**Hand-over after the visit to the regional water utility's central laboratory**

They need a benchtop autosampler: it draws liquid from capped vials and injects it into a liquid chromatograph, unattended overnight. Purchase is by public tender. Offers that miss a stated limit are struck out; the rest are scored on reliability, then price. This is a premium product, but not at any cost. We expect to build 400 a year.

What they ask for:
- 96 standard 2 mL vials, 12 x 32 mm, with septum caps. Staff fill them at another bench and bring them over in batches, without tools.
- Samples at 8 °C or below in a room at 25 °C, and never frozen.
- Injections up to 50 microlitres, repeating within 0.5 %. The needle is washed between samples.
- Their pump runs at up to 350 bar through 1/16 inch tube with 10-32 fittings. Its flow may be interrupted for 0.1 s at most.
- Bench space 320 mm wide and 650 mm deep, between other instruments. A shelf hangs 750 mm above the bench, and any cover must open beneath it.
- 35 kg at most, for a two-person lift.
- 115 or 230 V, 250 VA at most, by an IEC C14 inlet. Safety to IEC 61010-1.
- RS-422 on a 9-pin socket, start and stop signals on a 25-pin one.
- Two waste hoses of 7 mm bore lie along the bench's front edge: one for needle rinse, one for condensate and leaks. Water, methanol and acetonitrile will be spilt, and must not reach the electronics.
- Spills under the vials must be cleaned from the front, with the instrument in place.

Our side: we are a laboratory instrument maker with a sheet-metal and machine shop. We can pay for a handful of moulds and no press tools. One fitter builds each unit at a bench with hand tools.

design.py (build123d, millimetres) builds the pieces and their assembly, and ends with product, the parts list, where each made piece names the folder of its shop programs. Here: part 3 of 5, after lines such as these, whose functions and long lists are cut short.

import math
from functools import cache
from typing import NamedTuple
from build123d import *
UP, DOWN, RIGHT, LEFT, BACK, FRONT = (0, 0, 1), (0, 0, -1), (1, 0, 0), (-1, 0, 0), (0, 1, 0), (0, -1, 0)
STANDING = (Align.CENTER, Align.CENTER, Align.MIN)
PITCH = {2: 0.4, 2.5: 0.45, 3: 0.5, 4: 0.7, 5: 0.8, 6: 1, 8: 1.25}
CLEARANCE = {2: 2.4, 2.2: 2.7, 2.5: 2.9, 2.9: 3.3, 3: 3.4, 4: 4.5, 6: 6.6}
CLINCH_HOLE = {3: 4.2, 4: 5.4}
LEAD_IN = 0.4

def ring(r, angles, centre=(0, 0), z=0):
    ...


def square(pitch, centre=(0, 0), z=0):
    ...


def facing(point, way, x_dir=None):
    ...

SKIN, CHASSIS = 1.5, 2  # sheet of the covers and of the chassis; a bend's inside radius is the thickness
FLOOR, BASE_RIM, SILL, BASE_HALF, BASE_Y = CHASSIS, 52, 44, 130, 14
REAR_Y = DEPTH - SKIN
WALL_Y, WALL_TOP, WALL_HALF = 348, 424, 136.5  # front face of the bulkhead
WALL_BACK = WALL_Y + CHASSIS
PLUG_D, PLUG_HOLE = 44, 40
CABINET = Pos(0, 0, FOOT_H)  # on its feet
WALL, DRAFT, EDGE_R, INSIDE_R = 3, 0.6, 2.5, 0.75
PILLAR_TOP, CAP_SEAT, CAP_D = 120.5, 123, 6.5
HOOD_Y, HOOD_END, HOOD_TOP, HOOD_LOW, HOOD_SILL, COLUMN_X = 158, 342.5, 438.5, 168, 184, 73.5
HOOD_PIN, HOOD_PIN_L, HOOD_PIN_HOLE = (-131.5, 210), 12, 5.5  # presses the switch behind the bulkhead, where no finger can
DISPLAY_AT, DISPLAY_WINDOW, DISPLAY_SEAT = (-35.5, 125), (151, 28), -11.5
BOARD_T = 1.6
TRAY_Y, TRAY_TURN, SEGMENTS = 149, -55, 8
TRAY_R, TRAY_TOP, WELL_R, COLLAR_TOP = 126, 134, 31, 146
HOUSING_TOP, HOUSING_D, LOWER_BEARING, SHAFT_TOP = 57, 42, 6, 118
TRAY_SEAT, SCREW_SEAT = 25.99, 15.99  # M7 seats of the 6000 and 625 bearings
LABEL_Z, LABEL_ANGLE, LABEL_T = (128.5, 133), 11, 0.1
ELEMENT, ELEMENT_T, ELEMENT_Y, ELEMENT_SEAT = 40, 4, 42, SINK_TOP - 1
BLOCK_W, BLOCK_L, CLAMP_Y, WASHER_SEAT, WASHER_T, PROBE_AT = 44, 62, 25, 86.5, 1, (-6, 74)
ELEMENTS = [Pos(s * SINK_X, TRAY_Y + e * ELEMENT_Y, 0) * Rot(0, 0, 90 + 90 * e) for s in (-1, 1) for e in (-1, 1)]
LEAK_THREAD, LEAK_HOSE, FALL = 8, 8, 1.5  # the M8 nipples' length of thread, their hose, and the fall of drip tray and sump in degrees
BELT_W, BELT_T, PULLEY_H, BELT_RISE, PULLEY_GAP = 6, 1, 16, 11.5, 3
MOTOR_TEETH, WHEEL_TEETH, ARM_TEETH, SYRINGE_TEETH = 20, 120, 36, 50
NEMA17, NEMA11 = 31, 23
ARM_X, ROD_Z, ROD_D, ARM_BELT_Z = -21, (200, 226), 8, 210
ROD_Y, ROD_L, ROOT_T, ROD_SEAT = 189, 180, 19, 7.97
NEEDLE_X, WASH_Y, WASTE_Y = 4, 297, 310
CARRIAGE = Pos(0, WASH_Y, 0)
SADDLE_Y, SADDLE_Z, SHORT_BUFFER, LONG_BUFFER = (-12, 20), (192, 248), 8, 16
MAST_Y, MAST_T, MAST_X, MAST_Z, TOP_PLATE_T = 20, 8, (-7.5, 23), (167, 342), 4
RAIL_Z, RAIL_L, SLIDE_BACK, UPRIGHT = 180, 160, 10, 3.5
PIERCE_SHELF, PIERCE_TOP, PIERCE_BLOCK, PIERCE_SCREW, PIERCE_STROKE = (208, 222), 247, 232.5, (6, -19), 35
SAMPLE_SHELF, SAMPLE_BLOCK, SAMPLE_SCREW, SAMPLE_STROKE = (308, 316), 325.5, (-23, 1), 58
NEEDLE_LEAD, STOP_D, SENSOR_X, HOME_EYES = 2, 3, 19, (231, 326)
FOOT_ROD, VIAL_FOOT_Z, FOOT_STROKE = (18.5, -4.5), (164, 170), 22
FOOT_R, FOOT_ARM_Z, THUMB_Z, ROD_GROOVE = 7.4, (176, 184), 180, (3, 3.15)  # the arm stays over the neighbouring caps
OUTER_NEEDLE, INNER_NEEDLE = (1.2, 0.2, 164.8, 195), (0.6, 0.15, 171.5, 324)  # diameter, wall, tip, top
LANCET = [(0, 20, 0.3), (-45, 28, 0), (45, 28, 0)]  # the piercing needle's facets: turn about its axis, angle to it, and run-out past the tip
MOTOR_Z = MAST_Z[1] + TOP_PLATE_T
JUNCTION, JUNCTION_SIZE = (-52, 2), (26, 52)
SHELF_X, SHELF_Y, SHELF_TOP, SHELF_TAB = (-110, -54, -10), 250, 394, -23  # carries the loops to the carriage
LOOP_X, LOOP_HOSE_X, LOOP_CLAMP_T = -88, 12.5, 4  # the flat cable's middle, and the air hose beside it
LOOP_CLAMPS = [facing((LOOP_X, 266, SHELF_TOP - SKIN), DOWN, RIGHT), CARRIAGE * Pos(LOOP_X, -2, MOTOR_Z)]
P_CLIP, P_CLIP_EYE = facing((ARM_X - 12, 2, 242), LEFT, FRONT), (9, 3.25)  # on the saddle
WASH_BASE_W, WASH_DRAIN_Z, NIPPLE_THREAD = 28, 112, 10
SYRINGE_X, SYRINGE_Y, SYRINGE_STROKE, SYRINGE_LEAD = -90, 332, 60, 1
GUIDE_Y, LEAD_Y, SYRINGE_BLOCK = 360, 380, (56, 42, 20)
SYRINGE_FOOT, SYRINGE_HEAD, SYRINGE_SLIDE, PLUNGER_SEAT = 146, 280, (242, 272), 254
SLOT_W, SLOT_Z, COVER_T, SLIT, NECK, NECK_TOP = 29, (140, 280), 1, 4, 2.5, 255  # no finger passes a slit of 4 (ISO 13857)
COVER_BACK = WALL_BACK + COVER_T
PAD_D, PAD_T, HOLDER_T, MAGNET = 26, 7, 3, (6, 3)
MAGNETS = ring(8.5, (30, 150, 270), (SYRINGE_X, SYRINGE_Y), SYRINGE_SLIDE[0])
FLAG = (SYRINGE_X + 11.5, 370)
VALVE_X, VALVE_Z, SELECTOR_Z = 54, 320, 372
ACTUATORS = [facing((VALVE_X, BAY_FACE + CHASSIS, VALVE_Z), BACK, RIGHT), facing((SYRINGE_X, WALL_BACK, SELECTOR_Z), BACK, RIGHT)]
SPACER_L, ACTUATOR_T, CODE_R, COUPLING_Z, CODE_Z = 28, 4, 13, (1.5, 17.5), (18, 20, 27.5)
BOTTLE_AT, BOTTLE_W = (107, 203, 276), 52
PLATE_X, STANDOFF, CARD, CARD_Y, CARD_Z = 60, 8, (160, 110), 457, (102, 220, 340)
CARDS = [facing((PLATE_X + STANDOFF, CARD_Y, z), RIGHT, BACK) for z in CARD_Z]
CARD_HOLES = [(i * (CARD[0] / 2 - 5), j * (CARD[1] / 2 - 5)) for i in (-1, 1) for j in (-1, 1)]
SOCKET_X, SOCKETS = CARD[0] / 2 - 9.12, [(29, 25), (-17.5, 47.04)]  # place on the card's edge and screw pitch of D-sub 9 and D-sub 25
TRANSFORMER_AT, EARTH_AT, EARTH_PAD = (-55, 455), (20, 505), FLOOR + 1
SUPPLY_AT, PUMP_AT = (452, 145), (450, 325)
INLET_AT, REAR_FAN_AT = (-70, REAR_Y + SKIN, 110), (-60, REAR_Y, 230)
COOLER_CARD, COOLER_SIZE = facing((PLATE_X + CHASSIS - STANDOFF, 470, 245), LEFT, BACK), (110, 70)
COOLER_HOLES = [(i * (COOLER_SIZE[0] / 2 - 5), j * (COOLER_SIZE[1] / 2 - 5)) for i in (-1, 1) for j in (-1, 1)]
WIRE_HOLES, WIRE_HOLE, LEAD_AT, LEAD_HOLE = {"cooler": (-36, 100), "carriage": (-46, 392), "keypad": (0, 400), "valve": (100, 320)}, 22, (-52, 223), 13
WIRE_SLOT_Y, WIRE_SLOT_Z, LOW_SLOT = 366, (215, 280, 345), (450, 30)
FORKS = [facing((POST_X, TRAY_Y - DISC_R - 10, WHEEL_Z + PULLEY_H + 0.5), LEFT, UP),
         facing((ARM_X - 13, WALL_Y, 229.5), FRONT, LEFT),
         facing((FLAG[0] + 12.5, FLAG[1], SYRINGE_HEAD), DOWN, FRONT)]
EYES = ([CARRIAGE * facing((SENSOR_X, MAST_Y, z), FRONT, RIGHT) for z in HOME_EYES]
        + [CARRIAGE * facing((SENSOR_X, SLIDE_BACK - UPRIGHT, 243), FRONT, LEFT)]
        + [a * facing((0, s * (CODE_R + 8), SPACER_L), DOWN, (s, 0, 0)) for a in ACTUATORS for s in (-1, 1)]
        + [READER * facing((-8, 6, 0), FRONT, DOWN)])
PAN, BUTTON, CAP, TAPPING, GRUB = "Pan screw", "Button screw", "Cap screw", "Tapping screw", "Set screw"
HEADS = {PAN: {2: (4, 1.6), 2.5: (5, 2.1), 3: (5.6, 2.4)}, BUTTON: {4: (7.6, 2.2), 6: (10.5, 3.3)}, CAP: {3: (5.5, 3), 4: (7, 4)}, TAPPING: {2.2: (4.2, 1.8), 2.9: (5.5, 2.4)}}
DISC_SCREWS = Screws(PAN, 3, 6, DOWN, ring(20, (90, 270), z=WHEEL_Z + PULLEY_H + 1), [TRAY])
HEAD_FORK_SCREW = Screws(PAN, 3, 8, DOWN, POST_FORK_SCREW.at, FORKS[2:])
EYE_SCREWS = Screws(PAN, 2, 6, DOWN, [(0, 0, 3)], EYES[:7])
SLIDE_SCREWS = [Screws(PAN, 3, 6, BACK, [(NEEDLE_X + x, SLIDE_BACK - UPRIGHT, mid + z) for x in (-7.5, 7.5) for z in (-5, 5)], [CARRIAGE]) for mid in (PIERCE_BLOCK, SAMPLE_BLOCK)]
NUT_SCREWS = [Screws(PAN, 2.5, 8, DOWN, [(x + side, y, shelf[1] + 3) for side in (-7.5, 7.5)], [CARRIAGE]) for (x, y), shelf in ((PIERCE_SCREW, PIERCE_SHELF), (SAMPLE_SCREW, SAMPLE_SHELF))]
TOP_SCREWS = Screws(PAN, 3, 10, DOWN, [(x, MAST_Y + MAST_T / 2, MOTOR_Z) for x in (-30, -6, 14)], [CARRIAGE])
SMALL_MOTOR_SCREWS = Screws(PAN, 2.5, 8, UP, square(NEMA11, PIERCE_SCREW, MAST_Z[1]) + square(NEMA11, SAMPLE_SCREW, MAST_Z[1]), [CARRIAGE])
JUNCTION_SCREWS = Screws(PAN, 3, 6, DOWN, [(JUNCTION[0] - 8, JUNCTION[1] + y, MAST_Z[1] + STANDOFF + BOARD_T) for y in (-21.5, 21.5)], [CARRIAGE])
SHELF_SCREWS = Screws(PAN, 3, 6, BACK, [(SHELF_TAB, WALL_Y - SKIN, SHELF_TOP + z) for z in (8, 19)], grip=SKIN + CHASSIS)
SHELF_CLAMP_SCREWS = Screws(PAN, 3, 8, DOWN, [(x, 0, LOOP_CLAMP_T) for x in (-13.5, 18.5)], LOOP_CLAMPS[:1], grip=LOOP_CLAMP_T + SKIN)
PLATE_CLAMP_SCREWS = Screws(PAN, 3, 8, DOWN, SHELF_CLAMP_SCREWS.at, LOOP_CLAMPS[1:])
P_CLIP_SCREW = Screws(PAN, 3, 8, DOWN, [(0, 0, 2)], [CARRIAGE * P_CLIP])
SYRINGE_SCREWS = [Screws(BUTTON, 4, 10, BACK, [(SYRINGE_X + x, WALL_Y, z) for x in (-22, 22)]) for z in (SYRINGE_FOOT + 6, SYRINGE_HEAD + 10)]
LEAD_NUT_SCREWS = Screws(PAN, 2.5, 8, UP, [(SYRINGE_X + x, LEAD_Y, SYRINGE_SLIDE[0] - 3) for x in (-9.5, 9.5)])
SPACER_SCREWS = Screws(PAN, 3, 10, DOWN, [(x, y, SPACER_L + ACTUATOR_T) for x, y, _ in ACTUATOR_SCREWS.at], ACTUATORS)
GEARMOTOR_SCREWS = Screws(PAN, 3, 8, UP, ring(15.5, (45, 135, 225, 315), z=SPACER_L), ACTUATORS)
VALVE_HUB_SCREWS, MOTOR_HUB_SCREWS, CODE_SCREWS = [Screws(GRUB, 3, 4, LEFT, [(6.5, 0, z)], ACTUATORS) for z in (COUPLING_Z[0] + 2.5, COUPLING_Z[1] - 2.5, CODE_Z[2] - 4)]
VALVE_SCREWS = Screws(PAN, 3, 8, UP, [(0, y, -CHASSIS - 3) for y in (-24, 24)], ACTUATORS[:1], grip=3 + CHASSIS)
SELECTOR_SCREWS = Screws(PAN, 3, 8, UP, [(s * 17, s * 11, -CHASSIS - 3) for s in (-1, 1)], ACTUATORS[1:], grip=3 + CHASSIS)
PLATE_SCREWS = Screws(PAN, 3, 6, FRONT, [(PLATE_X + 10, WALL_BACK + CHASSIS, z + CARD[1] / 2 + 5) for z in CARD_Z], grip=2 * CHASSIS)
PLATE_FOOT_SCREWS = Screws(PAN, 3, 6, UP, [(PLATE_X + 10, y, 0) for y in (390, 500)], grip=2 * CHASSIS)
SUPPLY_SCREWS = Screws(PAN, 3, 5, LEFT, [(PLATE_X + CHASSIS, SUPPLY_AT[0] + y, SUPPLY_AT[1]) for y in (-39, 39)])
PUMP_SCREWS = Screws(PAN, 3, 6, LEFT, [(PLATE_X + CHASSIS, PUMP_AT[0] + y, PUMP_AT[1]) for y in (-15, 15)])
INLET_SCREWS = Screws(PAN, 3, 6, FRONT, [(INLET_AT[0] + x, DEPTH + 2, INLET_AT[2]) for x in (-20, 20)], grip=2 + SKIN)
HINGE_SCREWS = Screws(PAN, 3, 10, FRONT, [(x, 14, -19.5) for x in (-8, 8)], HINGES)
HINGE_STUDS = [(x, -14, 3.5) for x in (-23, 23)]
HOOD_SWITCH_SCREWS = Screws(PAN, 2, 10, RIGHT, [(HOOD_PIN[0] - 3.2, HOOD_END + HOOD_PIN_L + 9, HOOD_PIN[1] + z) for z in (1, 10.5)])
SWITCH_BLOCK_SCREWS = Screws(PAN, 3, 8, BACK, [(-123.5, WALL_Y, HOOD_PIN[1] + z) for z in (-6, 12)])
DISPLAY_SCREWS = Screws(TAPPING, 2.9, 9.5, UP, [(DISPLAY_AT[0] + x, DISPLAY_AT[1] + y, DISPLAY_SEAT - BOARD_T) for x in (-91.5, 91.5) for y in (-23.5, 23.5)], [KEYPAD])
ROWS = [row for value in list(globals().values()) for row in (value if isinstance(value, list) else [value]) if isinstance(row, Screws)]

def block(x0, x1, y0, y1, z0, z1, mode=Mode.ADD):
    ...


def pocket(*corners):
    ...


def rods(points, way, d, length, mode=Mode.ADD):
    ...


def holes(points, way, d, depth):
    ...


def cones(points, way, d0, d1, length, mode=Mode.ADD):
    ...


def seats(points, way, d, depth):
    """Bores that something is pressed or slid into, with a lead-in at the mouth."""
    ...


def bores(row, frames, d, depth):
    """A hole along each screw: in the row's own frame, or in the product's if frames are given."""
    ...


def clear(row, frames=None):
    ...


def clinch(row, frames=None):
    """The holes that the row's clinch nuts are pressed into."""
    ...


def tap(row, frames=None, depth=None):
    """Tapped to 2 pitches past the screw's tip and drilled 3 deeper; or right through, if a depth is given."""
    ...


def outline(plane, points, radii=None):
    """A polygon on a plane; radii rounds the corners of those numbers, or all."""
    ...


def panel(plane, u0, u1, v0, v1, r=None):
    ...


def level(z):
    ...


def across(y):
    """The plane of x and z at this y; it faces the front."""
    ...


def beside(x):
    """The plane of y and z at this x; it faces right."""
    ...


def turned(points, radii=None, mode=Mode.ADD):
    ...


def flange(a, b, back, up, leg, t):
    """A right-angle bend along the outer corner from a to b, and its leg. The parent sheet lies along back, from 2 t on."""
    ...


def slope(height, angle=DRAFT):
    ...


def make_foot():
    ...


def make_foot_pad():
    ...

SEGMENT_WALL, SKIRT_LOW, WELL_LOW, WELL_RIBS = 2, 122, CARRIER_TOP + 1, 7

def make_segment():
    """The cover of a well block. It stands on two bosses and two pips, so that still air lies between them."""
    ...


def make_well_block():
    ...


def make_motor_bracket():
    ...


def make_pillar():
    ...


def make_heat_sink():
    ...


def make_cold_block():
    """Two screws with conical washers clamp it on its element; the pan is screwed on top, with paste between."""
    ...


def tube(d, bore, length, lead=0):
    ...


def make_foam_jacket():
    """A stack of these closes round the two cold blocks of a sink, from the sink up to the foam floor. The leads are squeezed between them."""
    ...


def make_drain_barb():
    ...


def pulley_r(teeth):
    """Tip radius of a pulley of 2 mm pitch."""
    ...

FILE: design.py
def make_top_plate():
    z, rear = MAST_Z[1], MAST_Y + MAST_T
    with BuildPart() as plate:
        extrude(outline(level(z), [(-66, -25), (-12, -25), (-12, -37), (MAST_X[1], -37), (MAST_X[1], rear), (-66, rear), (-66, 5), (LOOP_X - 19, 5), (LOOP_X - 19, -14), (-66, -14)], 2), TOP_PLATE_T, dir=UP)
        tap(PLATE_CLAMP_SCREWS, [CARRIAGE.inverse() * LOOP_CLAMPS[1]], LOOP_CLAMP_T + TOP_PLATE_T)
        holes([(*PIERCE_SCREW, z), (*SAMPLE_SCREW, z)], UP, 22.3, TOP_PLATE_T)
        holes([(NEEDLE_X, 0, z)], UP, 8, TOP_PLATE_T)  # the sample needle is changed through here
        holes([(x, y, z) for x, y, _ in JUNCTION_SCREWS.at], UP, 4.2, TOP_PLATE_T)
        clear(SMALL_MOTOR_SCREWS)
        clear(TOP_SCREWS)
    return plate.part

def make_cable_shelf():
    """Cable and hose run under it, and curve away from its front edge."""
    t, low, (left, neck, right), rear = SKIN, SHELF_TOP - SKIN, SHELF_X, WALL_Y - 2 * SKIN
    with BuildPart() as shelf:
        extrude(outline(level(low), [(left, SHELF_Y), (right, SHELF_Y), (right, rear), (neck, rear), (neck, 312), (left, 280)], 3), t)
        flange((SHELF_TAB - 9, WALL_Y, low), (SHELF_TAB + 9, WALL_Y, low), FRONT, UP, 27, t)
        clear(SHELF_SCREWS)
        clinch(SHELF_CLAMP_SCREWS, SHELF_CLAMP_SCREWS.frames)
    return shelf.part


def make_loop_clamp():
    """Its grooves are a fifth shallower than the 14-way flat cable and the air hose, which it grips at each end of their loop."""
    (x0, _, _), (x1, _, _) = SHELF_CLAMP_SCREWS.at
    with BuildPart() as clamp:
        extrude(panel(level(0), x0 - 4, x1 + 4, -4, 4, 2), LOOP_CLAMP_T)
        pocket(-9.2, 9.2, -4, 4, 0, 0.8)
        pocket(LOOP_HOSE_X - 1.7, LOOP_HOSE_X + 1.7, -4, 4, 0, 2.4)
        clear(SHELF_CLAMP_SCREWS)
    return clamp.part


def make_piercing_slide():
    (low, top), front = PIERCE_SHELF, SLIDE_BACK - UPRIGHT
    with BuildPart() as slide:
        extrude(panel(level(low), *MAST_X, -26, SLIDE_BACK, {0: 3, 1: 3}), top - low)
        block(*MAST_X, front, SLIDE_BACK, top, PIERCE_TOP)
        for place, d in (((NEEDLE_X, 0), 6.1), (PIERCE_SCREW, 8.1), (FOOT_ROD, 5.5)):
            seats([(*place, top)], DOWN, d, top - low)
        tap(NUT_SCREWS[0], depth=18)
        clear(SLIDE_SCREWS[0])
        tap(EYE_SCREWS, [CARRIAGE.inverse() * EYES[2]], 8)
    return slide.part


def make_sample_slide():
    (low, top), front = SAMPLE_SHELF, SLIDE_BACK - UPRIGHT
    with BuildPart() as slide:
        extrude(outline(level(low), [(-35, -6), (12, -6), (12, front), (MAST_X[1], front), (MAST_X[1], SLIDE_BACK), (-35, SLIDE_BACK)], {0: 3, 1: 3, 2: 4.2, 5: 3}), top - low, dir=UP)
        block(*MAST_X, front, SLIDE_BACK, top, MAST_Z[1])
        seats([(*SAMPLE_SCREW, top)], DOWN, 8.1, top - low)
        holes([(NEEDLE_X, 0, top)], DOWN, 5, top - low)
        tap(NUT_SCREWS[1], depth=12)
        clear(SLIDE_SCREWS[1])
    return slide.part


BODY_TOP, SEAL_Z, AIR_PORT_Z, NUT_LOW = 239, 228.5, 225.5, VIAL_FOOT_Z[1] + FOOT_STROKE
RING_Z, SEAL_T, SEAL_SQUEEZED = PIERCE_SHELF[0] - 11, 1.5, 1.25  # the O-ring in the nut and the septum under the gland are alike


def make_needle_body():
    nose, seat = RING_Z + SEAL_SQUEEZED, PIERCE_SHELF[1]
    with BuildPart() as body:
        turned([(1, nose), (2.4, nose), (2.4, nose + 2.5), (3, nose + 3.1), (3, seat), (5, seat), (5, BODY_TOP), (3, BODY_TOP), (3, SEAL_Z + 2.5), (2.5, SEAL_Z + 2.5), (2.5, SEAL_Z),
                (1.5, SEAL_Z), (1.5, seat - 8), (1, seat - 8.3)])
        holes([(0, -5, AIR_PORT_Z)], BACK, 3, 4.5)
    return body.part


def make_needle_gland():  # knurled; squeezes the septum round the inner needle
    nose = SEAL_Z + SEAL_SQUEEZED
    with BuildPart() as gland:
        turned([(0.5, nose), (2.3, nose), (2.3, nose + 2), (3, nose + 2.7), (3, BODY_TOP + 2), (4.5, BODY_TOP + 2), (4.5, BODY_TOP + 5.6), (4.1, BODY_TOP + 6), (1, BODY_TOP + 6),
                (1, nose + 4.3), (0.5, nose + 4)])
    return gland.part


NUT_R, NUT_NOSE, THROAT, FUNNEL = 4.5, 3, 0.7, 2.2


def make_needle_nut():  # knurled; draws the body down on the slide and centres the foot's spring
    """The piercing needle butts under a funnel of 60 degrees, whose throat is narrower than its bore: the sample needle meets no edge."""
    top, r, socket, low = PIERCE_SHELF[0], (OUTER_NEEDLE[0] + 0.05) / 2, OUTER_NEEDLE[3], NUT_LOW - NUT_NOSE
    with BuildPart() as nut:
        turned([(r, low), (1.2, low), (1.5, low + 0.3), (1.5, NUT_LOW), (3, NUT_LOW), (NUT_R, NUT_LOW + 2), (NUT_R, top), (3, top), (3, RING_Z + 2.5), (2.5, RING_Z + 2.5), (2.5, RING_Z),
                (FUNNEL / 2, RING_Z), (THROAT / 2, RING_Z - slope((FUNNEL - THROAT) / 2, 60)), (THROAT / 2, socket), (r, socket)])
    return nut.part


def make_piercing_needle():
    """A lancet point slits the septum. Its heel is dulled in polishing, so that it folds the flap aside and cuts no core."""
    d, wall, tip, top = OUTER_NEEDLE
    with BuildPart() as needle:
        rods([(0, 0, tip)], UP, d, top - tip)
        holes([(0, 0, tip)], UP, d - 2 * wall, top - tip)
        for turn, angle, past in LANCET:
            x, y, _ = ring(1, [turn])[0]
            split(bisect_by=Plane((-d / 2, 0, tip - past), z_dir=(-x, -y, slope(1, angle))))
    return needle.part


def make_sample_needle():
    """It pierces nothing, so its point is blunt: ground square, with the edges rounded by electropolishing."""
    d, wall, tip, top = INNER_NEEDLE
    with BuildPart() as needle:
        rods([(0, 0, tip)], UP, d, top - tip)
        holes([(0, 0, tip)], UP, d - 2 * wall, top - tip)
    return needle.part


THUMB_FACE = FOOT_ROD[1] - 8


def make_vial_foot():
    """A cup round the needle, so that spring and cap push in one line. Only the cup reaches down among the vials."""
    (low, floor), (arm, top), x = VIAL_FOOT_Z, FOOT_ARM_Z, NEEDLE_X
    plan = [(x - 8, -8), (FOOT_ROD[0] - 4.5, THUMB_FACE), (MAST_X[1], THUMB_FACE), (MAST_X[1], 0), (x + 3, 8), (x - 8, 8)]
    with BuildPart() as foot:
        extrude(outline(level(arm), plan, {0: 7, 1: 3, 2: 1, 3: 4, 4: 7, 5: 7}), top - arm, dir=UP)
        rods([(x, 0, low)], UP, 2 * FOOT_R, arm - low)
        holes([(x, 0, floor)], UP, 11.8, top - floor)
        holes([(x, 0, low)], UP, 3.6, floor - low)
        pocket(x - 2, x + 2, -FOOT_R, FOOT_R, low, low + 1)  # lets the wash vial overflow
        holes([(*FOOT_ROD, arm)], UP, 4.1, top - arm)
        holes([(FOOT_ROD[0], THUMB_FACE, THUMB_Z)], BACK, 3, FOOT_ROD[1] - THUMB_FACE)
    return foot.part


def make_foot_rod():
    """The foot's thumb screw bears in the lower groove; the upper one is for a DIN 6799 clip of 3.2."""
    low, clip, (neck, wide) = FOOT_ARM_Z[0] + 0.5, PIERCE_SHELF[1], ROD_GROOVE
    with BuildPart() as rod:
        turned([(0, low), (1.6, low), (2, low + LEAD_IN), (2, THUMB_Z - wide / 2), (neck / 2, THUMB_Z - wide / 2), (neck / 2, THUMB_Z + wide / 2), (2, THUMB_Z + wide / 2),
                (2, clip), (1.6, clip), (1.6, clip + 0.7), (2, clip + 0.7), (2, clip + 3), (0, clip + 3)])
    return rod.part


FOOT_SPRING = dict(wire=0.9, outer=11.4, active_coils=12, free_length=62, fitted_length=PIERCE_SHELF[0] - VIAL_FOOT_Z[1])  # 10 N at rest, 19 N at the end of the stroke


def make_foot_spring():
    return tube(FOOT_SPRING["outer"], FOOT_SPRING["outer"] - 2 * FOOT_SPRING["wire"], FOOT_SPRING["fitted_length"])


# ---- Syringe drive and valve actuators

def syringe_block(low, bearings):
    w, deep, high = SYRINGE_BLOCK
    extrude(panel(level(low), SYRINGE_X - w / 2, SYRINGE_X + w / 2, COVER_BACK, WALL_BACK + deep, {2: 8, 3: 8}), high)
    holes([(SYRINGE_X, LEAD_Y, low)], UP, 13, high)
    for z, way in bearings:
        seats([(SYRINGE_X, LEAD_Y, z)], way, SCREW_SEAT, 5)


def make_syringe_foot():
    top = SYRINGE_FOOT + SYRINGE_BLOCK[2]
    with BuildPart() as foot:
        syringe_block(SYRINGE_FOOT, [(top, DOWN)])
        seats([(SYRINGE_X, GUIDE_Y, top)], DOWN, ROD_SEAT, SYRINGE_BLOCK[2])
        tap(SYRINGE_SCREWS[0])
    return foot.part


def make_syringe_head():
    with BuildPart() as head:
        syringe_block(SYRINGE_HEAD, [(SYRINGE_HEAD, UP), (SYRINGE_HEAD + SYRINGE_BLOCK[2], DOWN)])
        seats([(SYRINGE_X, GUIDE_Y, SYRINGE_HEAD)], UP, ROD_D, SYRINGE_BLOCK[2])
        tap(SYRINGE_SCREWS[1])
        tap(HEAD_FORK_SCREW, FORKS[2:])
    return head.part


def make_syringe_slide():
    """A thin neck reaches through the slot's cover to a round pad, under which three magnets hold the plunger's holder."""
    (low, top), face, neck, step = SYRINGE_SLIDE, COVER_BACK + 2, NECK / 2, SYRINGE_Y + 7
    plan = [(-16, 390), (-16, face), (-neck, face), (-neck, step), (neck, step), (neck, face), (16, face), (16, 390)]
    with BuildPart() as slide:
        extrude(outline(level(low), [(SYRINGE_X + x, y) for x, y in plan], {0: 3, 2: 3.2, 5: 3.2, 7: 3}), top - low, dir=UP)
        pocket(SYRINGE_X - 20, SYRINGE_X + 20, step, face, NECK_TOP, top)
        rods([(SYRINGE_X, SYRINGE_Y, low)], UP, PAD_D, PAD_T)  # a leak drips off it, outside the bulkhead
        fillet(slide.edges().filter_by(Axis.Z).sort_by_distance((SYRINGE_X, SYRINGE_Y + PAD_D / 2, low))[:2], 3.2)
        extrude(panel(level(top), SYRINGE_X - 8, SYRINGE_X + 8, face, GUIDE_Y + 8, {2: 3, 3: 3}), SYRINGE_HEAD - top)  # meets the head while the plunger is 1 short of the glass
        for z, way in ((low, UP), (SYRINGE_HEAD, DOWN)):
            seats([(SYRINGE_X, GUIDE_Y, z)], way, 10, 20)
        seats([(SYRINGE_X, LEAD_Y, low)], UP, 10.1, top - low)
        holes([(*FLAG, top)], DOWN, STOP_D - 0.02, 6)
        tap(LEAD_NUT_SCREWS)
        seats([(SYRINGE_X, SYRINGE_Y, low)], UP, 9, PAD_T)
        holes(MAGNETS, UP, MAGNET[0] + 0.1, MAGNET[1])
    return slide.part


def make_plunger_holder():
    """The magnets push it up with 24 N at most, which is 58 bar in the syringe; against more, the pad lifts off and slides up the plunger."""
    seat = SYRINGE_SLIDE[0]
    with BuildPart() as holder:
        r, bore = PAD_D / 2 - 1, CLEARANCE[3] / 2
        turned([(bore, seat - HOLDER_T), (r, seat - HOLDER_T), (r, seat), (4, seat), (4, PLUNGER_SEAT - LEAD_IN), (3.6, PLUNGER_SEAT), (bore, PLUNGER_SEAT)])
    return holder.part


def make_slot_cover():
    """It lies between the bulkhead and the drive's two blocks, and shuts the slot but for a slit."""
    half, low, top = SYRINGE_BLOCK[0] / 2, SLOT_Z[0] - 5, SYRINGE_HEAD + SYRINGE_BLOCK[2] - 2
    with BuildPart() as cover:
        extrude(panel(across(COVER_BACK), SYRINGE_X - half, SYRINGE_X + half, low, top, 2), COVER_T)
        extrude(panel(across(COVER_BACK), SYRINGE_X - SLIT / 2, SYRINGE_X + SLIT / 2, low, SLOT_Z[1], {2: 1.5, 3: 1.5}), COVER_T, mode=Mode.SUBTRACT)
        for row in SYRINGE_SCREWS:
            clear(row)
    return cover.part


def make_actuator_plate():
    with BuildPart() as plate:
        extrude(panel(level(SPACER_L), -22, 22, -28, 28, 4), ACTUATOR_T)
        holes([(0, 0, SPACER_L)], UP, 12.2, ACTUATOR_T)
        clear(SPACER_SCREWS)
        clear(GEARMOTOR_SCREWS)
        tap(EYE_SCREWS, [ACTUATORS[0].inverse() * f for f in EYES[3:5]], 8)
    return plate.part


SPACER_THREAD = 10


def make_actuator_spacer():
    with BuildPart() as spacer:
        add(tube(7, 3 - PITCH[3], SPACER_L, LEAD_IN))
        for z, way in ((0, UP), (SPACER_L, DOWN)):
            holes([(0, 0, z)], way, 3, SPACER_THREAD)
    return spacer.part


def sensed_disc(marks):
    """It sits on the gearmotor's shaft, under the two position sensors, which stand at 90 and 270 degrees."""
    low, face, top = CODE_Z
    with BuildPart() as disc:
        turned([(3.41, low), (18, low), (18, face), (7, face), (7, top - LEAD_IN), (6.6, top), (3.41, top), (3.01, top - LEAD_IN), (3.01, low + LEAD_IN)])
        holes(ring(CODE_R, marks, z=low), UP, 4, face - low)
        holes([(7, 0, CODE_SCREWS.at[0][2])], LEFT, 3, 5)
    return disc.part


def make_code_disc():
    """Injection valve: both sensors see a hole at one stop, and one sensor at the other."""
    return sensed_disc((90, 210, 270))


def make_port_disc():
    """Syringe valve: each port has a code of its own. The stepper counts to the middle of its hole."""
    return sensed_disc((0, 90, 270))


# ---- Rear bay

def make_board_plate():
    t, rear = CHASSIS, REAR_Y - 0.5  # the standoffs keep 6 from every edge
    with BuildPart() as plate:
        extrude(outline(beside(PLATE_X), [(WALL_BACK + 2 * t, 80), (372, 80), (372, FLOOR + 2 * t), (rear - 20, FLOOR + 2 * t), (rear - 20, SILL + 1), (rear, SILL + 1), (rear, 407), (WALL_BACK + 2 * t, 407)]), t, dir=RIGHT)
        flange((PLATE_X, WALL_BACK, 100), (PLATE_X, WALL_BACK, 405), BACK, RIGHT, 16, t)
        flange((PLATE_X, 375, FLOOR), (PLATE_X, rear - 23, FLOOR), UP, RIGHT, 16, t)
        with BuildSketch(beside(PLATE_X)):
            with Locations(*[(WIRE_SLOT_Y, z) for z in WIRE_SLOT_Z]):
                SlotOverall(44, 12, rotation=90)  # ways for the cables
            with Locations(LOW_SLOT):
                SlotOverall(100, 18)
        extrude(amount=t, mode=Mode.SUBTRACT)
        holes([(card * Pos(x, y, -STANDOFF)).position for card in CARDS for x, y in CARD_HOLES], RIGHT, 4.2, t)
        holes([(COOLER_CARD * Pos(x, y, -STANDOFF)).position for x, y in COOLER_HOLES], LEFT, 4.2, t)
        clear(SUPPLY_SCREWS)
        clear(PUMP_SCREWS)
        clear(PLATE_SCREWS)
        clinch(PLATE_FOOT_SCREWS)
    return plate.part


def make_switch_block():
    """It holds the hood's switch behind the bulkhead."""
    z = HOOD_PIN[1]
    with BuildPart() as holder:
        block(HOOD_PIN[0] + 3.2, -119, WALL_BACK, WALL_BACK + 18, z - 11, z + 17)
        tap(HOOD_SWITCH_SCREWS)
        tap(SWITCH_BLOCK_SCREWS)
    return holder.part


def bare_board(size, screw_places):
    with BuildPart() as card:
        extrude(panel(level(0), -size[0] / 2, size[0] / 2, -size[1] / 2, size[1] / 2, 1), BOARD_T)
        holes([(x, y, 0) for x, y in screw_places], UP, 3.2, BOARD_T)
    return card.part


def make_card():
    """The power, driver and control boards have one outline."""
    return bare_board(CARD, CARD_HOLES)


def make_control_board():
    return bare_board(CARD, CARD_HOLES + [(SOCKET_X, along + s * pitch / 2) for along, pitch in SOCKETS for s in (-1, 1)])


def make_cooler_board():
    return bare_board(COOLER_SIZE, COOLER_HOLES)


JUNCTION_HOLES = [(x - JUNCTION[0], y - JUNCTION[1]) for x, y, _ in JUNCTION_SCREWS.at]


def make_junction_board():
    return bare_board(JUNCTION_SIZE, JUNCTION_HOLES)


# ---- Bought pieces, to their catalogue sizes

@cache
def make_screw(kind, d, length):
    with BuildPart() as screw:
        shank = [(0, -length), (0.38 * d, -length), (d / 2, 0.12 * d - length), (d / 2, 0)]
        if kind == GRUB:
            turned(shank + [(0, 0)])
        else:
            head, high = HEADS[kind][d]
            rim, crown = {BUTTON: (0.2, 0.45), CAP: (0.9, 0.9)}.get(kind, (0.5, 0.6))
            turned(shank + [(head / 2, 0), (head / 2, rim * high), (crown * head / 2, high), (0, high)])
            if kind in (PAN, TAPPING):
                with Locations((0, 0, high), Pos(0, 0, high) * Rot(0, 0, 90)):
                    Box(0.5 * head, 0.2 * d, high, mode=Mode.SUBTRACT)
    return screw.part


def make_dowel(d, length):
    with BuildPart() as pin:
        rods([(0, 0, 0)], UP, d, length)
        chamfer(pin.edges().filter_by(GeomType.CIRCLE), d / 10)
    return pin.part


def hexagon(z, flats, high):
    with BuildSketch(level(z)) as shape:
        RegularPolygon(flats / 2, 6, major_radius=False)
    extrude(shape.sketch, high)


def make_nut(d, flats, high):
    with BuildPart() as nut:
        hexagon(0, flats, high)
        holes([(0, 0, 0)], UP, d, high)
    return nut.part


def make_clinch_nut(d, body, high):
    with BuildPart() as nut:
        turned([(d / 2, -0.9), (CLINCH_HOLE[d] / 2, -0.9), (CLINCH_HOLE[d] / 2, 0), (body / 2, 0), (body / 2, high), (d / 2, high)])
    return nut.part


def make_pilot_pin():
    """Flush underneath. Its short land and its point let a segment lift off askew."""
    with BuildPart() as pin:
        turned([(0, 0), (2.29, 0), (2.29, 2.5), (2, 3), (2, 5.5), (0.5, 8), (0, 8)])
    return pin.part


def make_code_label():
    skirt = lambda z: TRAY_R - 0.3 * (z - SKIRT_LOW) / (TRAY_TOP - SKIRT_LOW)
    section = [(skirt(z), z) for z in LABEL_Z] + [(skirt(z) + LABEL_T, z) for z in LABEL_Z[::-1]]
    with BuildPart() as label:
        revolve(outline(Plane.XZ.rotated((0, 0, -LABEL_ANGLE / 2)), section), Axis.Z, LABEL_ANGLE)
    return label.part


def make_thumb_screw():
    with BuildPart() as screw:
        turned([(0, -8), (1.15, -8), (1.5, -7.65), (1.5, 0), (4, 0), (4, 4.5), (3.5, 5), (0, 5)])
    return screw.part


def make_oldham_coupling():
    low, top = COUPLING_Z
    with BuildPart() as coupling:
        turned([(3.01, low), (7.5, low), (7.5, low + 5), (7.2, low + 5), (7.2, top - 5), (7.5, top - 5), (7.5, top), (3.01, top), (3.01, top - 5), (3.6, top - 5), (3.6, low + 5), (3.01, low + 5)])
        holes([(7.5, 0, row.at[0][2]) for row in (VALVE_HUB_SCREWS, MOTOR_HUB_SCREWS)], LEFT, 3, 5.5)
    return coupling.part


def make_o_ring(bore, cord):
    with BuildPart() as seal:
        Torus((bore + cord) / 2, cord / 2)
    return seal.part


def make_bumper(d, high):
    with BuildPart() as bumper:
        cones([(0, 0, 0)], DOWN, d, 0.84 * d, high)
    return bumper.part


def make_open_ring(d, bore, thick, gap):
    with BuildPart() as clip:
        add(tube(d, bore, thick))
        pocket(0, d, -gap / 2, gap / 2, 0, thick)
    return clip.part


def make_stepper(size, length, pitch, thread, shaft):
    with BuildPart() as case:
        block(-size / 2, size / 2, -size / 2, size / 2, -length, 0)
        chamfer(case.edges().filter_by(Axis.Z), size / 12)
        rods([(0, 0, 0)], UP, 22, 2)
        holes([(0, 0, 2)], DOWN, shaft + 0.05, 22)
        holes(square(pitch), DOWN, thread, 5)
    return case.part


def make_motor_shaft(d, inside, out, flat):
    with BuildPart() as shaft:
        rods([(0, 0, -inside)], UP, d, inside + out)
        pocket(d / 2 - 0.5, d, -d, d, out - flat, out)
    return shaft.part


def make_lead_nut(d, body, length, span, wide):
    """A flanged acetal nut. The flange stands on z = 0."""
    with BuildPart() as nut:
        with BuildSketch():
            SlotOverall(span + 7, wide)
        extrude(amount=3)
        rods([(0, 0, 0)], DOWN, body, length)
        holes([(0, 0, 3)], DOWN, d, length + 3)
        holes([(s * span / 2, 0, 0) for s in (-1, 1)], UP, 2.9, 3)
    return nut.part


def make_syringe_screw():
    low = SYRINGE_FOOT + SYRINGE_BLOCK[2]
    with BuildPart() as screw:
        rods([(0, 0, low)], UP, 6, SYRINGE_HEAD - low)
        rods([(0, 0, low - 6)], UP, 5, SYRINGE_HEAD + 46 - low)
        pocket(2, 3, -3, 3, SYRINGE_HEAD + 24, SYRINGE_HEAD + 40)
    return screw.part


def toothed(teeth, z, high):
    r = pulley_r(teeth)
    with BuildSketch(level(z)) as rim:
        Circle(r)
        with PolarLocations(r - 0.2, teeth):
            Circle(0.55, mode=Mode.SUBTRACT)
    extrude(rim.sketch, high)


def make_pulley(teeth, bore, hub, screw):
    with BuildPart() as pulley:
        rods([(0, 0, 0)], UP, hub, 7)
        rods([(0, 0, 7), (0, 0, PULLEY_H - 1)], UP, 2 * pulley_r(teeth) + 3.8, 1)
        toothed(teeth, 8, 7)
        holes([(0, 0, 0)], UP, bore, PULLEY_H)
        holes([(0, 0, 3.5)], RIGHT, screw, hub / 2)
        if teeth == WHEEL_TEETH:
            holes([(x, y, PULLEY_H) for x, y, _ in DISC_SCREWS.at], DOWN, 3, 7)
    return pulley.part


def make_idler():
    with BuildPart() as idler:
        rods([(0, 0, -4.3), (0, 0, 3.5)], UP, 25, 0.8)
        toothed(ARM_TEETH, -3.5, 7)
        holes([(0, 0, -5)], UP, 5.04, 10)
    return idler.part


def make_belt(a, teeth_a, b, teeth_b, z):
    run = Vector(b) - Vector(a)
    tilt = math.degrees(math.acos((pulley_r(teeth_a) - pulley_r(teeth_b)) / run.length))
    with BuildPart() as belt:
        for grow, mode in ((BELT_T, Mode.ADD), (0, Mode.SUBTRACT)):
            p = ring(pulley_r(teeth_a) + grow, (tilt, 180, -tilt))
            q = ring(pulley_r(teeth_b) + grow, (-tilt, 0, tilt), (run.length, 0))
            with BuildSketch(Plane((*a, z - BELT_W / 2), x_dir=run, z_dir=UP)):
                with BuildLine():
                    ThreePointArc(*p)
                    Line(p[2], q[0])
                    ThreePointArc(*q)
                    Line(q[2], p[0])
                make_face()
            extrude(amount=BELT_W, dir=UP, mode=mode)
    return belt.part


def make_rail():  # MGN9
    with BuildPart() as rail:
        block(-4.5, 4.5, -6.5, 0, 0, RAIL_L)
        for s in (-1, 1):
            pocket(s * 3.7, s * 5, -5, -3.5, 0, RAIL_L)
        holes([(0, 0, z) for z in range(10, RAIL_L, 20)], FRONT, 3.5, 7)
        holes([(0, -3, z) for z in range(10, RAIL_L, 20)], FRONT, 6, 4)
    return rail.part


RAIL_BLOCK_HOLES = [(x, -10, z) for x in (-7.5, 7.5) for z in (-5, 5)]


def make_rail_block():  # MGN9C
    with BuildPart() as runner:
        block(-10, 10, -10, -2, -14.5, 14.5)
        pocket(-4.53, 4.53, -6.55, 0, -15, 15)
        for s in (-1, 1):
            block(s * 3.73, s * 5, -4.97, -3.53, -14.5, 14.5)
        holes(RAIL_BLOCK_HOLES, BACK, 3, 3)
    return runner.part


def make_fork():
    with BuildPart() as fork:
        block(-4, 4, -3.5, 3.5, 0, 3)
        block(-6, 6, 3.5, 14.5, 0, 5)
        pocket(-2, 2, 8.5, 15, 0, 5)
        holes([(0, 0, 0)], UP, 3.2, 3)
    return fork.part


def make_eye():
    with BuildPart() as eye:
        block(-3.5, 3.5, -3, 3, 0, 3)
        block(-3.5, 3.5, 3, 13, 0, 6)
        holes([(0, 0, 0)], UP, 2.2, 3)
        holes([(0, y, 6) for y in (6, 10)], DOWN, 2.6, 0.4)
    return eye.part


def make_gearmotor():
    with BuildPart() as case:
        turned([(3.03, -3), (6, -3), (6, 0), (18.5, 0), (18.5, 26), (17, 26), (17, 68), (5, 68), (5, 70), (0, 70), (0, 10), (3.03, 10)])
        holes([(x, y, 0) for x, y, _ in GEARMOTOR_SCREWS.at], UP, 3, 6)
    return case.part


def make_valve_stepper():
    with BuildPart() as case:
        block(-17.5, 17.5, -17.5, 17.5, 26, 60)
        chamfer(case.edges().filter_by(Axis.Z), 3)
        turned([(3.03, -3), (6, -3), (6, 0), (18.5, 0), (18.5, 26), (0, 26), (0, 10), (3.03, 10)])
        holes([(x, y, 0) for x, y, _ in GEARMOTOR_SCREWS.at], UP, 3, 6)
    return case.part


VALVE_PORTS, PORT_FACE = ring(8, range(0, 360, 60), z=-29), -37


def make_injection_valve():
    """Six ports, 10-32 for 1/16 inch tube, with their nuts."""
    with BuildPart() as valve:
        extrude(outline(level(-5), [(0, -36), (22, 0), (0, 36), (-22, 0)], 5), 3, dir=UP)
        turned([(0, -29), (18, -29), (19, -28), (19, -20.3), (18.5, -20), (19, -19.7), (19, -2), (6, -2), (6, 0), (3.03, 0), (3.03, -15), (0, -15)])
        holes([(0, 0, -15)], UP, 6.06, 15)
        rods(ring(15, (30, 150, 270), z=-29), DOWN, 5.5, 3)
        with BuildSketch(level(PORT_FACE)):
            with Locations(*[p[:2] for p in VALVE_PORTS]):
                RegularPolygon(3.2, 6, major_radius=False)
        extrude(amount=8)
        clear(VALVE_SCREWS)
    return valve.part


SELECTOR_AXIS, SELECTOR_HALF, PORT_DEEP, SPIGOT, PORT_SEAL = SYRINGE_Y - WALL_BACK, 15, 7, 6, 1.5


def make_selector_valve():
    """The syringe below, and three ports, all 1/4-28."""
    with BuildPart() as valve:
        block(-12, 12, -SELECTOR_HALF, SELECTOR_HALF, -30, -CHASSIS)
        for x, y, _ in SELECTOR_SCREWS.at:
            block(0, x + math.copysign(4, x), y - 4, y + 4, -5, -CHASSIS)
        rods([(0, 0, -CHASSIS)], UP, 12, CHASSIS)
        for way, reach in ((LEFT, 21), (RIGHT, 21), (FRONT, 24)):
            rods([(0, 0, SELECTOR_AXIS)], way, 7, reach)
        holes([(0, 0, -15)], UP, 6.06, 15)
        holes([(0, SELECTOR_HALF, SELECTOR_AXIS)], FRONT, 6.35, PORT_DEEP)
        holes([(0, SELECTOR_HALF, SELECTOR_AXIS)], FRONT, 0.8, SELECTOR_HALF)
        clear(SELECTOR_SCREWS)
    return valve.part


BARREL_TOP = SELECTOR_Z - SELECTOR_HALF + PORT_DEEP - PORT_SEAL - SPIGOT  # the tip seals on its washer while the shoulder is 0.5 clear


def make_syringe_barrel():
    low = BARREL_TOP - 85
    with BuildPart() as barrel:
        turned([(1.17, low), (5, low), (5, low + 7), (4, low + 7), (4, BARREL_TOP - 9), (5, BARREL_TOP - 9), (5, BARREL_TOP), (3.175, BARREL_TOP), (3.175, BARREL_TOP + SPIGOT),
                (0.4, BARREL_TOP + SPIGOT), (0.4, BARREL_TOP - 6), (1.17, BARREL_TOP - 6)])
    return barrel.part


def make_plunger():
    with BuildPart() as plunger:
        rods([(0, 0, PLUNGER_SEAT)], UP, 8, 8)
        rods([(0, 0, PLUNGER_SEAT)], UP, 2.3, BARREL_TOP - 7 - PLUNGER_SEAT)
        holes([(0, 0, PLUNGER_SEAT)], UP, 3, 6)
    return plunger.part


def make_needle_fitting():
    with BuildPart() as fitting:
        r = INNER_NEEDLE[0] / 2
        turned([(r, -6), (2.5, -6), (2.5, 0), (3.5, 0), (3.5, 8), (r, 8)])
    return fitting.part


def make_air_elbow():
    with BuildPart() as elbow:
        rods([(0, 0, 0)], BACK, 3, 3)
        block(-2.5, 2.5, -6, 0, -2.5, 2.5)
        rods([(0, -3.7, 2.5)], UP, 2.2, 5)
        holes([(0, 3, 0)], FRONT, 1.2, 7.3)
        holes([(0, -3.7, 0)], UP, 1.2, 8)
    return elbow.part


def make_nipple(d, thread_length, hose_bore, bore):
    r = hose_bore / 2
    with BuildPart() as nipple:
        turned([(0, -thread_length), (d / 2, -thread_length), (d / 2, 0), (1.05 * r, 0), (1.05 * r, 7), (1.25 * r, 7), (0.9 * r, 11), (0, 11)])
        hexagon(0, d + 2, 3)
        holes([(0, 0, 11)], DOWN, bore, 11 + thread_length)
    return nipple.part


def make_magnet():
    with BuildPart() as magnet:
        rods([(0, 0, 0)], UP, *MAGNET)
        chamfer(magnet.edges().filter_by(GeomType.CIRCLE), 0.15)
    return magnet.part


def make_glass(d, high):
    with BuildPart() as glass:
        rods([(0, 0, 0)], UP, d, high)
        holes([(0, 0, 1)], UP, d - 1.4, high)
    return glass.part


def make_vial():
    with BuildPart() as vial:
        turned([(0, 0), (5.8, 0), (5.8, 23), (4.2, 25), (4.2, 26), (5.6, 26), (5.6, 32), (1.5, 32), (1.5, 31), (3, 31), (3, 24.5), (4.8, 22.5), (4.8, 1), (0, 1)])
    return vial.part


def make_bottle():
    with BuildPart() as bottle:
        for inset, mode in ((0, Mode.ADD), (2, Mode.SUBTRACT)):
            half = BOTTLE_W / 2 - inset
            loft([panel(level(z), d - half, half - d, d - half, half - d, 8 - inset) for z, d in ((inset, 2), (3 + inset, 0), (108, 0), (118 - inset, 10))], ruled=True, mode=mode)
        rods([(0, 0, 118)], UP, 28, 4)
        rods([(0, 0, 122)], UP, 34, 13)
        holes([(0, 0, 110)], UP, 4, 30)
    return bottle.part


def make_fan(size, pitch):
    with BuildPart() as fan:
        extrude(panel(level(0), -size / 2, size / 2, -size / 2, size / 2, 4), 25)
        holes([(0, 0, 0)], UP, size - 3, 25)
        rods([(0, 0, 0)], UP, 0.45 * size, 23)
        with Locations((0, 0, 1)):
            Box(size - 1, 3, 2)
            Box(3, size - 1, 2)
        with Locations(*[Rot(0, 0, k * 360 / 7) * Pos(0.3 * size, 0, 13) * Rot(50, 0, 0) for k in range(7)]):
            Box(0.3 * size, 18, 1)
        holes(square(pitch), UP, 4.3, 25)
    return fan.part

def make_element():
    with BuildPart() as element:
        Box(ELEMENT, ELEMENT, ELEMENT_T, align=STANDING)
    return element.part


def make_thermistor():
    with BuildPart() as lug:
        rods([(0, 0, 0)], UP, 6, 1)
        block(0, 12, -1.5, 1.5, 0, 1)
        rods([(5, 0, 2)], RIGHT, 4, 7)
        holes([(0, 0, 0)], UP, 3.2, 1)
    return lug.part


def make_cut_out():
    with BuildPart() as switch:
        block(-4, 5, -5, 5, 0, 1)
        block(5, 15, -5, 5, 0, 4.5)
        holes([(0, 0, 0)], UP, 3.4, 1)
    return switch.part


def make_earth_stud():
    with BuildPart() as stud:
        turned([(0, FLOOR), (5, FLOOR), (5, EARTH_PAD), (2, EARTH_PAD), (2, EARTH_PAD + 11.6), (1.6, EARTH_PAD + 12), (0, EARTH_PAD + 12)])
    return stud.part


def make_earth_lug():
    with BuildPart() as lug:
        rods([(0, 0, 0)], UP, 8, 1)
        block(-14, 0, -2, 2, 0, 1)
        rods([(-8, 0, 2)], LEFT, 4, 7)
        holes([(0, 0, 0)], UP, 4.3, 1)
    return lug.part


def make_earth_tab():
    with BuildPart() as tab:
        block(-4, 4, -4, 4, 0, 0.8)
        block(-3.15, 3.15, -0.4, 0.4, 0, 3)
        block(-3.8, 3.8, -1.5, 1.5, 3, 11)
        rods([(0, 0, 11)], UP, 4, 6)
    return tab.part


def make_cable_clip():
    with BuildPart() as clip:
        block(-7, 7, -5, 5, 0, 6)
        pocket(-5.8, 5.8, -5, 5, 1, 4.8)
        pocket(4.5, 7, -5, 5, 2.5, 6)
    return clip.part


def make_p_clip():
    x, z = P_CLIP_EYE
    with BuildPart() as clip:
        block(-4, x, -4, 4, 0, 2)
        rods([(x, -4, z)], BACK, 2 * z, 8)
        holes([(x, -4, z)], BACK, 4.2, 8)
        clear(P_CLIP_SCREW)
    return clip.part


def make_transformer():
    with BuildPart() as toroid:
        turned([(3, 0), (57.5, 0), (57.5, 58), (20, 58), (20, 50), (0, 50), (0, 18), (3, 18)], {1: 9, 2: 12, 3: 6})
    return toroid.part


def make_supply():
    with BuildPart() as supply:
        block(-30, 0, -79.5, 79.5, -48.5, 48.5)
        pocket(-30, -14, -79.5, -66, -48.5, 30)
        holes([(0, y - SUPPLY_AT[0], 0) for _, y, _ in SUPPLY_SCREWS.at], LEFT, 3, 5)
    return supply.part


def make_pump():
    with BuildPart() as pump:
        block(-6, 0, -20, 20, -10, 10)
        block(-30, -6, -28, -4, -13, 13)
        rods([(-18, -4, 0)], BACK, 24, 32)
        rods([(-18, -28, z) for z in (-6, 6)], FRONT, 3, 6)
        holes([(0, y - PUMP_AT[0], 0) for _, y, _ in PUMP_SCREWS.at], LEFT, 3, 5)
    return pump.part


def make_inlet():
    with BuildPart() as inlet:
        extrude(panel(across(2), -25, 25, -34, 34, 3), 2)
        block(-14, 14, -50, 0, -30, 30)
        extrude(outline(across(2), [(-12, -27), (12, -27), (12, -15), (7, -10), (-7, -10), (-12, -15)]), 16, dir=FRONT, mode=Mode.SUBTRACT)
        for x, z in ((-7, -20), (7, -20), (0, -16)):
            block(x - 1, x + 1, -14, -1, z - 2, z + 2)
        block(-11, 11, 2, 3, -6, 10)
        block(-9, 9, 2, 5, 15, 27)
        holes([(x - INLET_AT[0], 0, 0) for x, _, _ in INLET_SCREWS.at], BACK, 3.4, 2)
    return inlet.part


def make_display():
    x, y = DISPLAY_AT
    with BuildPart() as display:
        block(x - 95, x + 95, y - 27, y + 27, DISPLAY_SEAT - BOARD_T, DISPLAY_SEAT)
        block(x - 85, x + 85, y - 21, y + 21, DISPLAY_SEAT, -WALL - 0.1)
        block(x - 78, x + 78, y - 16, y + 16, DISPLAY_SEAT - BOARD_T - 2, DISPLAY_SEAT)
        bores(DISPLAY_SCREWS, None, 3.5, BOARD_T)
    return display.part


def make_hinge_base():
    with BuildPart() as hinge:
        block(-15, 15, -10, 12, -25.5, -9.5)
        block(-28, 28, -10, -1.5, -9.5, -4)
        for s in (-1, 1):
            block(s * 18, s * 28, -6, 0, -4, 0)
            rods([(s * 18, 0, 0)], (s, 0, 0), 6.6, 10)
        rods([(-18, 0, 0)], RIGHT, 4, 36)
        bores(HINGE_SCREWS, None, 3, 12)
    return hinge.part


def make_hinge_leaf():
    with BuildPart() as leaf:
        block(-28, 28, -20, -4, 1.5, 3.5)
        block(-17.9, 17.9, -4, 0, 0, 3.5)
        rods([(-17.9, 0, 0)], RIGHT, 6.6, 35.8)
        block(-17.9, 17.9, 0, 6, -1.5, 1.5)
        holes([(-18, 0, 0)], RIGHT, 4, 36)
        holes(HINGE_STUDS, DOWN, 3.4, 2)
        holes(HINGE_STUDS, DOWN, 4.8, 1)
    return leaf.part


def make_plug():
    r = PLUG_HOLE / 2
    with BuildPart() as plug:
        turned([(0, 1.2), (PLUG_D / 2 - 1.5, 1.2), (PLUG_D / 2, 0.3), (PLUG_D / 2, 0), (r - 0.05, 0), (r - 0.05, -SKIN), (r + 0.35, -SKIN - 0.3), (r - 0.6, -8), (r - 1.3, -8), (r - 1.3, 0), (0, 0)])
    return plug.part


def make_weld_stud(length=6):
    with BuildPart() as stud:
        turned([(0, 0), (2.25, 0), (2.25, 0.8), (1.5, 0.8), (1.5, length), (0, length)])
    return stud.part


def make_hood_switch():
    """Its lever is pressed, as with the hood shut."""
    (x, z), face = HOOD_PIN, HOOD_END + HOOD_PIN_L
    with BuildPart() as switch:
        block(x - 3.2, x + 3.2, face + 1.5, face + 11.7, z - 4, z + 15.8)
        block(x - 2, x + 2, face, face + 0.4, z - 3, z + 14)
        block(x - 2, x + 2, face, face + 1.5, z + 13, z + 14)
        rods([(x, face, z + 2)], BACK, 2, 1.5)
        clear(HOOD_SWITCH_SCREWS)
    return switch.part


def make_cable_bush(hole):
    r = hole / 2
    with BuildPart() as bush:
        turned([(r - 1.3, 1.2), (r + 1.5, 1.2), (r + 1.5, 0), (r - 0.05, 0), (r - 0.05, -CHASSIS), (r + 0.35, -CHASSIS - 0.3), (r - 0.6, -6), (r - 1.3, -6)])
        pocket(-1.5, 1.5, 0, hole, -6, 2)
    return bush.part


def make_screw_cap():
    with BuildPart() as cap:
        turned([(0, 1.6), (4, 1.6), (4, 0), (CAP_D / 2 - 0.1, 0), (CAP_D / 2 - 0.1, -1), (CAP_D / 2 + 0.2, -1), (CAP_D / 2 - 0.2, -2.2), (0, -2.2)], {1: 1.4})
    return cap.part


def places(row):
    return [f * facing(p, -Vector(row.way)) for f in row.frames for p in row.at]


def screws(kind, d, length):
    return [CABINET * place * make_screw(kind, d, length) for row in ROWS if row[:3] == (kind, d, length) for place in places(row)]


def beyond(row, reach):
    """Places on the row's screws, so far past their heads and facing their tips."""
    return [place * facing((0, 0, -reach), DOWN) for place in places(row)]


def clinch_places(d):
    return [place for row in ROWS if row.grip and row.d == d for place in beyond(row, row.grip)]


if __name__ == "__main__":
    on_tray, lead_axis, syringe_axis = Pos(0, TRAY_Y, 0), Pos(SYRINGE_X, LEAD_Y, 0), Pos(SYRINGE_X, SYRINGE_Y, 0)
    foot, foot_pad, pillar, barb, cable_bush = make_foot(), make_foot_pad(), make_pillar(), make_drain_barb(), make_cable_bush(WIRE_HOLE)
    segment, well_block, loop_clamp, magnet = make_segment(), make_well_block(), make_loop_clamp(), make_magnet()
    sink, cold_block, element, jacket, cut_out = make_heat_sink(), make_cold_block(), make_element(), make_foam_jacket(), make_cut_out()
    bracket, stepper, stepper_shaft = make_motor_bracket(), make_stepper(42, 40, NEMA17, 3, 5), make_motor_shaft(5, 20, 24, 21)
    small_stepper, needle_nut = make_stepper(28, 32, NEMA11, 2.5, 5), make_lead_nut(5, 8, 8, 15, 10)
    small_pulley, rail_block, bush = make_pulley(MOTOR_TEETH, 5, 16, 3), make_rail_block(), tube(10, 8.04, 10, 0.3)
    long_buffer, lead_bush, code_label, mast_dowel = tube(14, ROD_D - 0.25, LONG_BUFFER), make_cable_bush(LEAD_HOLE), make_code_label(), make_dowel(STOP_D, 12)
    actuator_plate, spacer, coupling = make_actuator_plate(), make_actuator_spacer(), make_oldham_coupling()
    gearmotor_shaft, valve_rotor = make_motor_shaft(6, 10, 21, 15), make_motor_shaft(6, 15, 9, 8)
    fork, eye, card, standoff, earth_tab, cable_clip = make_fork(), make_eye(), make_card(), tube(4.2, 3, STANDOFF), make_earth_tab(), make_cable_clip()
    leak_nipple, drain_nipple, conical_washer, foot_bush = make_nipple(8, LEAK_THREAD, 6, 4.8), make_nipple(5, NIPPLE_THREAD, 4, 2.4), tube(9, 4.3, WASHER_T), tube(5.5, 4.05, 6)
    clinch_m3, clinch_m4, deck_bumper = make_clinch_nut(3, 6.3, 1.5), make_clinch_nut(4, 7.9, 2), make_bumper(12, 7)
    hinge_base, hinge_leaf, plug, screw_cap, small_fan, vial = make_hinge_base(), make_hinge_leaf(), make_plug(), make_screw_cap(), make_fan(60, 50), make_vial()
    locator, stop_pin, arm_rod, stud, nut_m3 = make_pilot_pin(), make_dowel(STOP_D, 20), make_dowel(ROD_D, ROD_L), make_weld_stud(), make_nut(3, 5.5, 2.4)
    large_rings, small_rings = (tube(15.1, 10, 8, 0.3), tube(26, 15.7, 8, 0.3)), (tube(8.5, 5, 5, 0.3), tube(16, 9.1, 5, 0.3))
    large_bearings = [on_tray * Pos(0, 0, z) for z in (LOWER_BEARING, HOUSING_TOP - 8)]
    head_top, foot_top = SYRINGE_HEAD + SYRINGE_BLOCK[2], SYRINGE_FOOT + SYRINGE_BLOCK[2]
    small_bearings = [lead_axis * Pos(0, 0, z) for z in (foot_top - 5, SYRINGE_HEAD, head_top - 5)]
    needle_motors = [CARRIAGE * Pos(*p, MOTOR_Z) * Rot(180, 0, 0) for p in (PIERCE_SCREW, SAMPLE_SCREW)]
    gear_faces = [a * Pos(0, 0, SPACER_L + ACTUATOR_T) for a in ACTUATORS]
    probe = ELEMENTS[0] * facing((PROBE_AT[0], BLOCK_L / 2, PROBE_AT[1]), BACK, RIGHT)
